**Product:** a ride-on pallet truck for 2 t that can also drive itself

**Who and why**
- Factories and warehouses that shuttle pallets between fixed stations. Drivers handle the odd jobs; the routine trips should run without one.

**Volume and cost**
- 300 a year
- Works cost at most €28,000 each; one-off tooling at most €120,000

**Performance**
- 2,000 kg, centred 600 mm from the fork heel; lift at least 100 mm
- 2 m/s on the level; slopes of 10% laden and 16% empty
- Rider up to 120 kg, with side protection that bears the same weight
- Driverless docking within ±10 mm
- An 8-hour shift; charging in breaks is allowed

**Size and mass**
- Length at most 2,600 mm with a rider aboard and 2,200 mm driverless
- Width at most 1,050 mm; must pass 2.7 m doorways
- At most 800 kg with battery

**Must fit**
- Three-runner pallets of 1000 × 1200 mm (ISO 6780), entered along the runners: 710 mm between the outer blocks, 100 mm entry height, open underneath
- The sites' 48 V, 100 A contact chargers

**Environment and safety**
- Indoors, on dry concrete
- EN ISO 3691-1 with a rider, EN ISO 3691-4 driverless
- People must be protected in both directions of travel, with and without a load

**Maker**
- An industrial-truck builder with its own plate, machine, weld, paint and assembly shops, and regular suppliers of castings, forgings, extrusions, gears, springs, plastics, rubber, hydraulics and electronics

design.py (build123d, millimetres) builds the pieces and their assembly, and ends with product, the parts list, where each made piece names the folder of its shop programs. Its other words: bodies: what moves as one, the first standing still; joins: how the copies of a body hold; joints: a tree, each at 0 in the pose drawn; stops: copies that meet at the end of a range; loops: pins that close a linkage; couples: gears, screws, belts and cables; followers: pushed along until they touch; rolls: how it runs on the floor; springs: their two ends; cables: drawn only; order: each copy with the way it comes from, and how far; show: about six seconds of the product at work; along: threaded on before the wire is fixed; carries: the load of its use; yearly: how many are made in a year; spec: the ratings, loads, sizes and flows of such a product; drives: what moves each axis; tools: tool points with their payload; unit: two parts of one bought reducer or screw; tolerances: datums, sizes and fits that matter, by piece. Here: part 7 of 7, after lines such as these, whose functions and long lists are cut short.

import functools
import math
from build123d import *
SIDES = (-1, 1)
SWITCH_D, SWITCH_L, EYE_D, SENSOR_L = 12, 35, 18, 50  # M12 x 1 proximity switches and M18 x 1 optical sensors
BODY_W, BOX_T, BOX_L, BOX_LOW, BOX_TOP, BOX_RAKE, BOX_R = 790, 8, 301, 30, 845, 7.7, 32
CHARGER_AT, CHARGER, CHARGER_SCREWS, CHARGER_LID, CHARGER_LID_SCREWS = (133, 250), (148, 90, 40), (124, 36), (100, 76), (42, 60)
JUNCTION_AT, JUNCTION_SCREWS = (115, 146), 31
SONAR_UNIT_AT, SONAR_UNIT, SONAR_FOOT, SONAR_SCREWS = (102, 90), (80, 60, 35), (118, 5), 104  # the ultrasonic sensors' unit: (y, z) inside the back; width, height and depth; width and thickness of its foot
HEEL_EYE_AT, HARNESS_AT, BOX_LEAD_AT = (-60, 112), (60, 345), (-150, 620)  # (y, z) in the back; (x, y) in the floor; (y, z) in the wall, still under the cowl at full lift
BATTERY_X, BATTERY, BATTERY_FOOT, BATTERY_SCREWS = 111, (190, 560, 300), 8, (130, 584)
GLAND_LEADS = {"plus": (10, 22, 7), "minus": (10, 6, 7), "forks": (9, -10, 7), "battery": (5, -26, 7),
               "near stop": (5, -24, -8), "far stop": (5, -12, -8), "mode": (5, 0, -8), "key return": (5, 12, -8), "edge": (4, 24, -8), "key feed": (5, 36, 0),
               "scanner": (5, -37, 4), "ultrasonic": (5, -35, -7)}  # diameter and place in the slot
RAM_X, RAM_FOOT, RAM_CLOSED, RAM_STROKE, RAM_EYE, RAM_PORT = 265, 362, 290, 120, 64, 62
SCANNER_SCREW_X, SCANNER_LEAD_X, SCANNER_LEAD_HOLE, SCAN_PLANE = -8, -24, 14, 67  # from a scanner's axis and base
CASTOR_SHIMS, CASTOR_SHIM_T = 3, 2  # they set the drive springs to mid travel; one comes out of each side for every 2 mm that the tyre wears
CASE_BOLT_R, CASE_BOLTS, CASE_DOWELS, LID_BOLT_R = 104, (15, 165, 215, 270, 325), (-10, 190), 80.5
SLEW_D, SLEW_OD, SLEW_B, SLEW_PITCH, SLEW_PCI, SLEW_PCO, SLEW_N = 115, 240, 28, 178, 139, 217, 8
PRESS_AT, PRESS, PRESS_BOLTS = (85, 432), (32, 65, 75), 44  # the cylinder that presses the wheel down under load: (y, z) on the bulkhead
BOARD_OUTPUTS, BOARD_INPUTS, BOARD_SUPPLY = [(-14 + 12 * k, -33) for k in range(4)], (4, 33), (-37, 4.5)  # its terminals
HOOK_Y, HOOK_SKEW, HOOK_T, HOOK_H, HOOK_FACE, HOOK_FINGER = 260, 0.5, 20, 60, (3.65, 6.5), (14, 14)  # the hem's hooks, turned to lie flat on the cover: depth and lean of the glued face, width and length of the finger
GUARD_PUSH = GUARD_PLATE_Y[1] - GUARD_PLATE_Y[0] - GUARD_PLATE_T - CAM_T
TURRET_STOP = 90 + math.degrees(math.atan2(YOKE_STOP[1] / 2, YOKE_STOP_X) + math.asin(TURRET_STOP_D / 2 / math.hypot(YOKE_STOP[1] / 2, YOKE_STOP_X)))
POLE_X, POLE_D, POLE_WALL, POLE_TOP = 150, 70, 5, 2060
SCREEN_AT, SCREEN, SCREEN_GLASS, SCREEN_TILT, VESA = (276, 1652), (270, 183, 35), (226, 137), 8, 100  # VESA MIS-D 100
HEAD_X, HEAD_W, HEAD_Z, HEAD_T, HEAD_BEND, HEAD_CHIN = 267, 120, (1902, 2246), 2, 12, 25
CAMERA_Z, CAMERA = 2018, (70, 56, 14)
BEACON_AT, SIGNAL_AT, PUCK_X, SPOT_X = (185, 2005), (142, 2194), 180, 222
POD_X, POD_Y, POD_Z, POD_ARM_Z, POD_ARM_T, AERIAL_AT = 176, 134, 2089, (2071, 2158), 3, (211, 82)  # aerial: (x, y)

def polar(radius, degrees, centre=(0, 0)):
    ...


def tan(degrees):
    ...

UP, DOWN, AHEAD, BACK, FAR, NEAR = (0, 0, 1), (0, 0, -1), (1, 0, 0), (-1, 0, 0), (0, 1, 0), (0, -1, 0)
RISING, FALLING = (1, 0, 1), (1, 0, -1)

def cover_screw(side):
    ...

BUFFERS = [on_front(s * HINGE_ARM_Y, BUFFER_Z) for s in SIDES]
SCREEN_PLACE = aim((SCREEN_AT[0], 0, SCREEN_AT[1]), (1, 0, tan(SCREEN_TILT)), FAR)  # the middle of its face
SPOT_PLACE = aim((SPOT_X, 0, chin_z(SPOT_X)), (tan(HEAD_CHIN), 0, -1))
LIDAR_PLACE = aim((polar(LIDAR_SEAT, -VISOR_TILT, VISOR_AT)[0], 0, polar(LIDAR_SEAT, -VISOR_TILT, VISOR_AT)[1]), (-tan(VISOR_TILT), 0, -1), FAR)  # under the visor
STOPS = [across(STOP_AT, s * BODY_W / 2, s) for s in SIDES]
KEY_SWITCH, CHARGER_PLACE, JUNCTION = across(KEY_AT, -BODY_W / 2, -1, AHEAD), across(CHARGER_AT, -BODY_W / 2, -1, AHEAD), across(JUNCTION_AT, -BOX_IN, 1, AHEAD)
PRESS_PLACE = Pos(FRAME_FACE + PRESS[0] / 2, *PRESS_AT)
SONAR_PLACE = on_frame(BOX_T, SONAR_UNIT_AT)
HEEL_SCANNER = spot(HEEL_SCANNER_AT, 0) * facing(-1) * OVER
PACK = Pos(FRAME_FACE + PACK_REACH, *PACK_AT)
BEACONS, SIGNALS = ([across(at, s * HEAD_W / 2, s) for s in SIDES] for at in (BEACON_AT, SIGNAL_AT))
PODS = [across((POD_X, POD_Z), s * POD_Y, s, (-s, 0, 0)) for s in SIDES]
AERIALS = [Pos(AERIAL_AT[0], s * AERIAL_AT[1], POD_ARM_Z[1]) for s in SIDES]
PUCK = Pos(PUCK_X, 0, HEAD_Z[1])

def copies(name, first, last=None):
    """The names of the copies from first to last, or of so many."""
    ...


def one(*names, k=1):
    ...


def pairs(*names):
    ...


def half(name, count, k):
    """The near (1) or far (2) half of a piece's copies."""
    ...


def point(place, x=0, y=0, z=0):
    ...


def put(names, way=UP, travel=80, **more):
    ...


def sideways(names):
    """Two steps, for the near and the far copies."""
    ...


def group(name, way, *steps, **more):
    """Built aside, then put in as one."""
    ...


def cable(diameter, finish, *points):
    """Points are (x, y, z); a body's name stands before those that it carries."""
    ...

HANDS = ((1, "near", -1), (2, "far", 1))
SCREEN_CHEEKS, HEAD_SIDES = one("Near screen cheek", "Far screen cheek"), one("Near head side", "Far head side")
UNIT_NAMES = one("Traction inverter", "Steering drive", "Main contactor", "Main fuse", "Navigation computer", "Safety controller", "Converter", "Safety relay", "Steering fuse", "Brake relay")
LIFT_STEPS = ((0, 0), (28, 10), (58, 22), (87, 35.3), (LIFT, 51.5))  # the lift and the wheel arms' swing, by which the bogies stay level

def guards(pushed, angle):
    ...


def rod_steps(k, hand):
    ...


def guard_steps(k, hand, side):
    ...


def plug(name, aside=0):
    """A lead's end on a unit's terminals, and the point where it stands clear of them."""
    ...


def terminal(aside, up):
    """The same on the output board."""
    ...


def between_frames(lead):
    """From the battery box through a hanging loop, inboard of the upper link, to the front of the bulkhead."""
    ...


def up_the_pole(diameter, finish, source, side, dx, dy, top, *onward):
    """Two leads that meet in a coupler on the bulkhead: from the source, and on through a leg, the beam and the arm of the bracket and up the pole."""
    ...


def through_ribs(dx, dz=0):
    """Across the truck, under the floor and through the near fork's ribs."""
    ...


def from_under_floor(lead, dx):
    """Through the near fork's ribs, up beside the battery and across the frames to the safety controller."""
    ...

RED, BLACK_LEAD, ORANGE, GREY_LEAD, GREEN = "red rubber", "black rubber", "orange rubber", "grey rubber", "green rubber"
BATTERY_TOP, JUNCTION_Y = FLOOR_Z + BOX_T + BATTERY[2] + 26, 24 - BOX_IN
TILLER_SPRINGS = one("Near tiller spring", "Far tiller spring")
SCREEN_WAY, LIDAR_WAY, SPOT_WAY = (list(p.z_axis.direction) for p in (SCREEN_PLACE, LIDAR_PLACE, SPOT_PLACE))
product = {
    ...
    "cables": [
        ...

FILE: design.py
        cable(5, GREY_LEAD, "load frame", *(point(SONAR_PLACE, z=SONAR_UNIT[2] + out) for out in (0, 20)), (120, 75, 125), (165, 0, 150), *from_under_floor("ultrasonic", 3)),
        cable(5, GREEN, "load frame", *(point(HEEL_SCANNER, SCANNER_LEAD_X, 0, out) for out in (0, 14)), (90, -8, 50), (125, -20, 90), (155, -40, 150), *from_under_floor("scanner", -3)),
        cable(4, GREY_LEAD, "load frame", (SENSOR_L, *HEEL_EYE_AT), (140, HEEL_EYE_AT[0], 135), *through_ribs(-3)[1:], (135, -342, 143), (JUNCTION_AT[0], JUNCTION_Y, 143)),
        *(cable(5, BLACK_LEAD, "load frame", point(p, z=-45), point(p, z=-75), (120, 0.7 * point(p)[1], 745), (135, BOX_LEAD_AT[0] + GLAND_LEADS[lead][1] - 18, 660), *between_frames(lead), (425, -240, 675), (440, -60, 712), *plug("safety controller", aside)[::-1])
          for p, lead, aside in zip((*STOPS, KEY_SWITCH), ("near stop", "far stop", "mode"), (-6, 5, 15))),
        cable(5, RED, "load frame", point(KEY_SWITCH, 0, 6, -45), point(KEY_SWITCH, 0, 6, -75), (165, -250, 750), (155, -125, 680), *between_frames("key feed"), (405, -318, 672), (412, -280, 712), *plug("fuse", -2)[::-1]),
        cable(5, RED, "load frame", point(KEY_SWITCH, 6, 0, -45), point(KEY_SWITCH, 6, 0, -75), (175, -255, 740), (158, -142, 670), *between_frames("key return"), (410, -290, 640), (428, -266, 615), *plug("inverter", 36)[::-1]),
        *(cable(10, colour, "load frame", point(CHARGER_PLACE, dx), point(CHARGER_PLACE, dx, 0, -24), (CHARGER_AT[0] + dx - 10, -325, 300), (CHARGER_AT[0] + dx - 20, -305, 480), (BATTERY_X + dx, -280, 555), (BATTERY_X + dx, -210, 560),
                (BATTERY_X + dx, -185, BATTERY_TOP)) for colour, dx in ((RED, -6), (BLACK_LEAD, 6))),
        *up_the_pole(6, GREEN, plug("computer", -45), -1, -4, -3, SCREEN_AT[1] - 40, (POLE_X + POLE_D / 2 - 4, 0, SCREEN_AT[1]), point(SCREEN_PLACE, z=-SCREEN[2] - 15), point(SCREEN_PLACE, z=-SCREEN[2])),
        *up_the_pole(6, GREEN, plug("computer", -30), -1, 4, -3, POLE_TOP, (165, -6, 2130), point(LIDAR_PLACE, 0, -55, 18), point(LIDAR_PLACE, 0, -33, 18)),
        *up_the_pole(6, GREEN, [*plug("computer", 40), (430, 60, 795)], 1, -4, 3, POLE_TOP, (175, 10, 2090), (212, 10, 2070), (216, 5, CAMERA_Z + 10), (HEAD_X - 30, 0, CAMERA_Z)),

        *up_the_pole(6, BLACK_LEAD, [*terminal(*BOARD_OUTPUTS[3]), (400, 182, 740)], 1, 4, 3, POLE_TOP, (150, 15, 2150), point(SIGNALS[1], z=-35), point(SIGNALS[1], z=-14)),
        cable(3, BLACK_LEAD, point(SIGNALS[1], 3, 0, -14), (SIGNAL_AT[0], 0, SIGNAL_AT[1] - 12), point(SIGNALS[0], 3, 0, -14)),
        *(cable(3, BLACK_LEAD, point(signal, z=-14), (170, s * 38, 2140), (206, s * 40, 2070), (206, s * 36, 2025), point(beacon, z=-14)) for s, signal, beacon in zip(SIDES, SIGNALS, BEACONS)),
        cable(3, BLACK_LEAD, point(BEACONS[0], z=-14), (205, -25, 2000), point(SPOT_PLACE, z=-30), point(SPOT_PLACE, z=-14)),
        *(lead for s, pod in zip(SIDES, PODS) for lead in up_the_pole(3, GREY_LEAD, [*plug("safety controller", 18 * s), (430, s * 130, 785)], s, 5, -3 * s, POLE_TOP,
                (POD_X - 6, s * 45, POD_ARM_Z[1] + 14), (POD_X, s * 62, POD_ARM_Z[1] + 12), (POD_X - 14, s * 80, POD_ARM_Z[1] + 10), (2 * POD_X - AERIAL_AT[0], s * AERIAL_AT[1], POD_ARM_Z[1] - 3),
                (POD_X - 12, s * 100, POD_Z + 8), point(pod, z=-12))),
        *up_the_pole(3, BLACK_LEAD, plug("computer"), -1, -4, 4, POLE_TOP, (PUCK_X - 6, 0, 2190), point(PUCK, z=-6)),
        *(lead for s, aerial in zip(SIDES, AERIALS) for lead in up_the_pole(3, BLACK_LEAD, [*plug("computer", 18 + 6 * s), (430, s * 130, 790)], s, 0, -5 * s, POLE_TOP,
                (POD_X - 6, s * 40, POD_ARM_Z[1] + 4), (POD_X + 2, s * 62, POD_ARM_Z[1] + 9), (POD_X - 12, s * 80, POD_ARM_Z[1] + 6),
                (2 * POD_X - AERIAL_AT[0] + 2, s * AERIAL_AT[1], POD_ARM_Z[1] - 6), (POD_X, s * AERIAL_AT[1], POD_ARM_Z[1] - 30), point(aerial, z=-10))),
        cable(14, BLACK_LEAD, "cylinder", (RAM_X + 76, 0, RAM_FOOT + RAM_PORT + 26), (RAM_X + 76, 0, 500), "drive frame", (345, 25, 570), (352, 90, 590), point(PACK, -40, -125), point(PACK, -40, -77)),  # a hydraulic hose, G3/8
        cable(11, BLACK_LEAD, point(PRESS_PLACE, z=PRESS[2] / 2 + 14), point(PRESS_PLACE, 2, 2, 80), (368, 112, 556), point(PACK, -12, -120, 2), point(PACK, -10, -77)),  # a hydraulic hose, G1/4
    ],
    "order": [
        put("Bulkhead-1"), put("Top plate-1"), put(pairs("Gusset"), AHEAD), put([*copies("Frame lug", 8), *pairs("Ram lug", "Seam strip", "Limit bracket")], BACK),
        # The guide seats are milled here; bolted to the welding jig by them, the bulkhead then takes the skirt along its two edges.
        put("Skirt-1", AHEAD, 340), put(pairs("Castor shelf")), put(pairs("Niche wall"), DOWN), put(pairs("Niche roof"), path=[[0, 0, 40], [-60, 0, 0]]),
        put(pairs("Cover strip"), AHEAD), put(pairs("Hook keeper")), put(pairs("Inner hinge lug", "Outer hinge lug")), put(pairs("Detent block"), BACK), put(pairs("Slot guard"), BACK), put(pairs("Slot roof")),
        *(put(f"Buffer stop-{k}", p.z_axis.direction) for k, p in enumerate(BUFFERS, 1)), put("Apron-1", DOWN), put("Bumper rail-1", DOWN),
        put("Contact edge-1", AHEAD), put(one("Bulkhead gland", "Bulkhead grommet"), BACK), put(pairs("Top plate grommet")), put(pairs("Mast coupler"), AHEAD), put(pairs("Coupler nut"), BACK),
        put(pairs("Safety scanner"), AHEAD), put(copies("Scanner screw", 4)),
        *(put(copies("Castor shim", 2 * k + 1, 2 * k + 2), DOWN) for k in range(CASTOR_SHIMS)), put([*pairs("Castor plate", "Castor fork", "Castor wheel")], DOWN), put(copies("Castor screw", 8), DOWN, 160),
        put("Horn-1", AHEAD), put(pairs("Proximity switch"), NEAR, 40), put(pairs("Switch nut"), NEAR, 40), put("Proximity switch-3", FAR, 15), put("Switch nut-3", FAR, 30),
        put(one("Pressure cylinder", "Pressure cylinder rod"), AHEAD), put(pairs("Pressure cylinder screw"), AHEAD),
        *group("electrical panel", AHEAD, put("Electrical panel-1"), put(UNIT_NAMES, AHEAD), put(copies("Unit screw", 22), AHEAD), put(copies("Board standoff", 4), AHEAD), put("Output board-1", AHEAD), put(copies("Board screw", 4), AHEAD)),
        put(copies("Panel screw", 4), AHEAD),
        put(copies("Guide block", 3, 4), AHEAD), put(copies("Guide block screw", 5, 8), AHEAD, 100),
        *group("drive unit", DOWN,
               put("Carrier-1"), put(pairs("Guide sleeve")), put(pairs("Guide bush"), DOWN), put(copies("Guide bush", 3, 4)),
               put(one("Slewing bearing outer", "Slewing bearing inner"), DOWN), put(copies("Slewing bearing screw", SLEW_N), DOWN),
               put("Ring gear-1", DOWN), put(copies("Ring gear screw", SLEW_N), DOWN), put(pairs("Gear case dowel"), DOWN), put(one("Motor bearing inner", "Motor bearing outer")), put("Breather-1"),
               put(one("Traction motor", "Traction rotor")), put(copies("Motor screw", 4)), put("Shaft key-3", FAR), put(one("Brake magnet", "Brake disc")), put("Brake circlip-1"), put(copies("Brake screw", 3)),
               put("Motor seal-1", DOWN), put("Motor key-1", FAR), put("Motor pinion-1", DOWN), put("Motor circlip-1", DOWN), put(one("Steering servo", "Steering servo output")), put(copies("Servo screw", 4)), put("Shaft key-1", AHEAD),
               put("Steering pinion-1", DOWN), put("Servo circlip-1", DOWN), put("Centre switch-1"), put("Switch nut-6"),
               *group("gearbox", DOWN,
                      put("Gear case-1"), put(one("Hub bearing cup", "Hub bearing cone"), FAR), put("Hub seal-1", NEAR), put("Wheel shaft-1", NEAR), put("Crown shim-1", FAR, 120),
                      *group("lay shaft", UP, put("Bevel pinion-1"), put("Pinion shim-1", UP, 100), put(one("Lay bearing cone", "Lay bearing cup"), UP, 100), put(one("Cone spacer", "Cup spacer")),
                             put(one("Lay bearing cone", "Lay bearing cup", k=2)), put("Shaft key-2", AHEAD)),
                      put("Cup ring-1"), put("Cup circlip-1"), put("Lay gear-1"), put("Lay nut-1"),
                      put("Crown wheel-1", FAR), put("Lid bearing cone-1", FAR), put("Shaft washer-1", FAR), put("Shaft screw-1", FAR),
                      *group("case lid", FAR, put("Case lid-1"), put("Lid shim-1", NEAR), put("Lid bearing cup-1", NEAR), put("Lid O-ring-1", NEAR), put("Plug ring-1", FAR), put("Oil plug-1", FAR)), put(copies("Case lid screw", 6), FAR),
                      put("Plug ring-2", FAR), put("Oil plug-2", FAR)),
               put(copies("Gear case screw", len(CASE_BOLTS)), DOWN), put(pairs("Case ear screw"), DOWN, 80), put(one("Drive wheel centre", "Drive wheel tyre"), NEAR), put(copies("Wheel screw", 5), NEAR), put(pairs("Drive spring"))),
        put(pairs("Guide block"), path=[[3, 0, 0], [0, 0, -280]]), put(pairs("Guide rod"), DOWN, 540), put(copies("Guide block screw", 4), AHEAD, 100), put(pairs("Guide roll pin"), AHEAD),
        put("Power pack-1", AHEAD), put(pairs("Power pack screw"), AHEAD),
        *group("turret", UP, put("Tiller turret-1"), put(one("Turret bearing inner", "Turret bearing outer"), DOWN), put(one("Turret bearing inner", "Turret bearing outer", k=2)),
               *(put(f"Turret dowel-{k}", (*polar(1, side * TURRET_STOP), 0)) for k, _, side in HANDS)),
        put(copies("Turret screw", 4)), put(pairs("Cowl post")), put("Cowl-1"), put(copies("Cover washer", 3, 4)), put(copies("Cover screw", 3, 4)),
        *group("yoke", UP, put("Yoke base-1"), put("Tiller post-1", DOWN), put(pairs("Yoke cheek")), put("Yoke stop-1", DOWN), put("Wave spring-1", DOWN, 150), put("Friction washer-1", DOWN, 150)),
        *(put(names, path=[[0, 0, -55], [40, 0, 0], [0, 0, -50], [300, 0, 0]]) for names in ("Post circlip-1", one("Angle sensor", "Angle sensor rotor"), pairs("Angle sensor screw"), "Rotor circlip-1")),
        *group("pole bracket", UP, put("Mast beam-1"), *sideways(pairs("Mast leg")), put(pairs("Mast foot"), DOWN), put("Pole arm-1", BACK), put(pairs("Beam grommet"), BACK, 160), put("Collar grommet-1")), put(copies("Mast screw", 4), path=[[0, 0, -130], [-200, 0, 0]]),
        *group("load frame", BACK,
               put("Box back-1"), put("Scanner shelf-1", AHEAD), put("Box floor-1", AHEAD), put(pairs("Fork channel"), DOWN), put(copies("Fork rib", 4), DOWN), put("Box wall-1"), put(copies("Box lug", 4)), put(pairs("Ram cheek", "Wall rib"), AHEAD),
               put("Near box side-1", NEAR), put("Far box side-1", FAR), put(pairs("Fork deck")), put(pairs("Fork cheek"), FAR), put(pairs("Mirrored fork cheek"), NEAR), put(pairs("Fork nose"), BACK),
               put([*copies("Shaft collar", 4), *copies("Heel boss", 4), *pairs("Fork bridge"), *copies("Fork conduit", 8)], DOWN), put("Box gland-1", AHEAD), put("Floor grommet-1"), put(pairs("Rib grommet"), FAR, 40),
               put([*copies("Photo sensor", 3), *pairs("Ultrasonic sensor")], BACK), put([*copies("Photo sensor nut", 3), *pairs("Ultrasonic sensor nut")], path=[[50, 0, 0], [0, 0, -140]]), put(pairs("Entry roller fork", "Entry roller"), DOWN), put(copies("Entry roller screw", 4)), put("Junction box-1", DOWN), put(pairs("Junction box screw"), NEAR),
               put("Ultrasonic unit-1", AHEAD), put(pairs("Ultrasonic unit screw"), AHEAD), put("Safety scanner-3", AHEAD, 240), put(copies("Scanner screw", 5, 6), DOWN),
               *group("linkage", DOWN, put("Cross tube-1"), *sideways(pairs("Lever")), put(["Lever bush-1", "Lever bush-3", "Heel bush-1", "Heel bush-3"], NEAR),
                      put(["Lever bush-2", "Lever bush-4", "Heel bush-2", "Heel bush-4"], FAR), *rod_steps(1, "near"), *rod_steps(2, "far"), path=[[-9, 0, -9], [0, 0, -400]]),
               put([*copies("Heel shim", 4), *copies("Arm shim", 4)], DOWN), *sideways(pairs("Heel pin")), put(pairs("Heel roll pin"), (-1, 0, -1)), *sideways(pairs("Arm shaft")), put(copies("Collar roll pin", 4), DOWN),
               *(step for k, hand, _ in HANDS for step in group(f"{hand} link", AHEAD, put(f"Upper link-{k}"), put(half("Link bush", 4, k), FAR))),
               put(copies("Link shim", 5, 8)), put("Link pin-3", FAR), put("Link pin-4", NEAR), put(copies("Link roll pin", 3, 4)), put(one("Lift cylinder", "Lift cylinder rod"), AHEAD), put("Ram pin-2", FAR, 100), put("Ram roll pin-2", FALLING)),
        put(copies("Lever shim", 4), DOWN), put(copies("Link shim", 4), DOWN, 560), *sideways(pairs("Lever pin")), put(pairs("Lever roll pin"), DOWN), *sideways(pairs("Link pin")), put(pairs("Link roll pin"), DOWN, 560),
        put("Ram pin-1", path=[[0, 100, 0], [0, 0, -380]]), put("Ram roll pin-1", path=[[60 * tan(15), 0, -60], [0, 0, -320]]), put("Battery-1", path=[[0, 0, 640], [-400, 0, 0]]), put(copies("Battery screw", 4), UP, 720),
        *sideways(pairs("Stop button plate")), put(one("Stop button body", "Stop button head"), NEAR), put(one("Stop button body", "Stop button head", k=2), FAR), put("Key switch-1", NEAR),
        put(["Control nut-1", "Control nut-3"], FAR), put("Control nut-2", NEAR), put("Charging contact-1", NEAR), put(copies("Charging contact screw", 4), NEAR),
        put("Battery isolator-1", FAR), put(copies("Isolator screw", 4), FAR),
        put("Battery lid-1"), put(copies("Lid screw", 4), (-tan(BOX_RAKE), 0, 1)),
        *group("guard bracket", UP, put("Guard foot-1"), put(copies("Guard plate", 4)), put("Latch bar-1", AHEAD), put(copies("Guard bush", 4), FAR, 18),
               put(copies("Proximity switch", 4, 5), AHEAD), put(copies("Switch nut", 4, 5), AHEAD)),
        put(copies("Guard foot screw", 4)),
        *(step for k, hand, side in HANDS for step in group(f"{hand} cam", UP, put(f"Guard cam-{k}"), put(f"Lock dowel-{k}", (0, side, 0)), path=[[0, side * (1 - GUARD_PUSH), 0], [0, 0, 90]])),
        *group("tiller", UP, put("Tiller arm-1"), put("Pitch sensor-1", FAR), put(one("Tiller damper", "Tiller damper shaft"), NEAR), put("Damper set screw-1", BACK), *sideways(pairs("Hub bush")),
               put([*one("Tiller head", "Belly button", "Horn button", "Tiller display", "Creep button"), *pairs("Throttle")]), put("Tiller head screw-1", AHEAD)),
        *sideways(pairs("Hub dowel")), *sideways(TILLER_SPRINGS), put("Hub cap-1", NEAR), *group("far hub cap", FAR, put("Hub cap-2"), put("Pitch magnet-1", NEAR)), *sideways(copies("Hub cap screw", 6)),
        *(put(f"Platform buffer-{k}", p.z_axis.direction) for k, p in enumerate(BUFFERS, 1)),
        *group("platform", AHEAD, put("Platform deck-1"), put(pairs("Platform arm"), DOWN), put(pairs("Heel pad"), BACK), put(pairs("Platform tie"), DOWN), put("Platform rim-1", AHEAD), put("Switch mat-1"), put("Platform mat-1"), *sideways(pairs("Platform bush")),
               put("Near platform spring-1", FAR), put("Far platform spring-1", NEAR), put("Spring sleeve-1", FAR), put("Spring sleeve-2", NEAR)),
        *(put(f"Hinge pin-{k}", path=[[0, -100 * side, 0], [0, 0, 80], [150, 0, 0]]) for k, _, side in HANDS), put(pairs("Hinge roll pin"), AHEAD),
        *(put(f"Detent {name}-{k}", path=[[-out, 0, 0], [0, 6 * side, 0], [0, 0, -220]]) for name, out in (("ball", 54), ("spring", 44), ("screw", 20)) for k, _, side in HANDS),
        *group("front cover", AHEAD, put("Front cover-1"), put(one("Near reflector", "Far reflector"), AHEAD), put(pairs("Cover hook"), BACK), path=[[0, 0, HOOK_FINGER[1] + 1], [400, 0, 0]]),
        *(put(name, cover_screw(side).z_axis.direction) for k, _, side in HANDS for name in one("Cover washer", "Cover screw", k=k)),
        put("Guard chin-1", (1, 0, 0.15), 200), *guard_steps(*HANDS[0]), put("Guard spring-1", FAR, 150), *guard_steps(*HANDS[1]), put(pairs("Cam roll pin"), RISING),
        *group("guard hood", UP, put("Guard hood-1"), put(pairs("Hood insert"), DOWN), put("Tiller pad-1"), path=[[0, 0, 60], [250, 0, 0]]), put(pairs("Hood screw")), put(pairs("Chin screw"), DOWN),
        *group("pole", UP, put("Pole collar-1"), put("Pole-1"), put(copies("Rivet nut", 4), BACK), put("Pole grommet-1", AHEAD), put("Pole bush-1")), put(copies("Collar screw", 4), DOWN), put("Arm cap-1", BACK),
        *group("screen", UP, put(SCREEN_CHEEKS[0]), put(SCREEN_CHEEKS[1], FAR), put("Screen plate-1", SCREEN_WAY), put(one("Screen", "Screen glass"), SCREEN_WAY), put(copies("Screen screw", 4), [-c for c in SCREEN_WAY])),
        put(pairs("Pole screw"), BACK),
        *group("sensor head", UP,
               put(HEAD_SIDES[0]), put(HEAD_SIDES[1], FAR), put([*pairs("Head saddle"), *copies("Head bar", 3)], AHEAD, 160), *sideways(pairs("Pod arm")),
               *sideways(pairs("Warning lamp")), *sideways(pairs("Signal lamp")), *sideways(pairs("Side sensor")),
               *(put([f"Lamp nut-{k}", f"Sensor nut-{k + 2}"], path=[[0, -15 * side, 0], [160, 0, 0]]) for k, _, side in HANDS), *(put(f"Sensor nut-{k}", path=[[0, -15 * side, 0], [0, 0, 80]]) for k, _, side in HANDS),
               *sideways(pairs("Head grommet")), put(pairs("Aerial", "Arm grommet")), put(pairs("Aerial nut"), DOWN),
               *group("lidar", AHEAD, put("Lidar visor-1"), put("Lidar-1", LIDAR_WAY), put(pairs("Lidar screw"), [-c for c in LIDAR_WAY])), put(pairs("Visor screw"), AHEAD),
               *group("head face", AHEAD, put("Head face-1"), put("Depth camera-1", BACK), put(copies("Face screw", 5, 6), AHEAD), put("Spot lamp-1", SPOT_WAY), put("Lamp nut-3", [-c for c in SPOT_WAY]),
                      put("Mobile aerial-1"), put("Mobile aerial nut-1", DOWN)), put(copies("Face screw", 4), AHEAD)),
        put(copies("Pole screw", 3, 4), BACK),
    ],
    "show": [
        {"move": {"traction": -240}, "seconds": 1.2},
        *({"move": {"lift": rise, "near bogie": swing, "far bogie": swing}, "seconds": 0.3, "steady": True} for rise, swing in LIFT_STEPS[1:]),
        {"move": guards(True, 0), "seconds": 0.2},
        {"move": {"traction": 0, "tiller pitch": 50, **guards(True, 90)}, "seconds": 1.2},
        {"move": {"steering": 90, "tiller turn": 60, **guards(False, 90)}, "seconds": 0.8},
        {"move": {"steering": 0, "tiller turn": 0, **guards(True, 90)}, "seconds": 0.6},
        *({"move": {"lift": rise, "near bogie": swing, "far bogie": swing}, "seconds": 0.2, "steady": True} for rise, swing in LIFT_STEPS[-2::-1]),
        {"move": {"platform": 90, "tiller pitch": 0, **guards(True, 0)}, "seconds": 1},
        {"move": guards(False, 0), "seconds": 0.2},
    ],
}
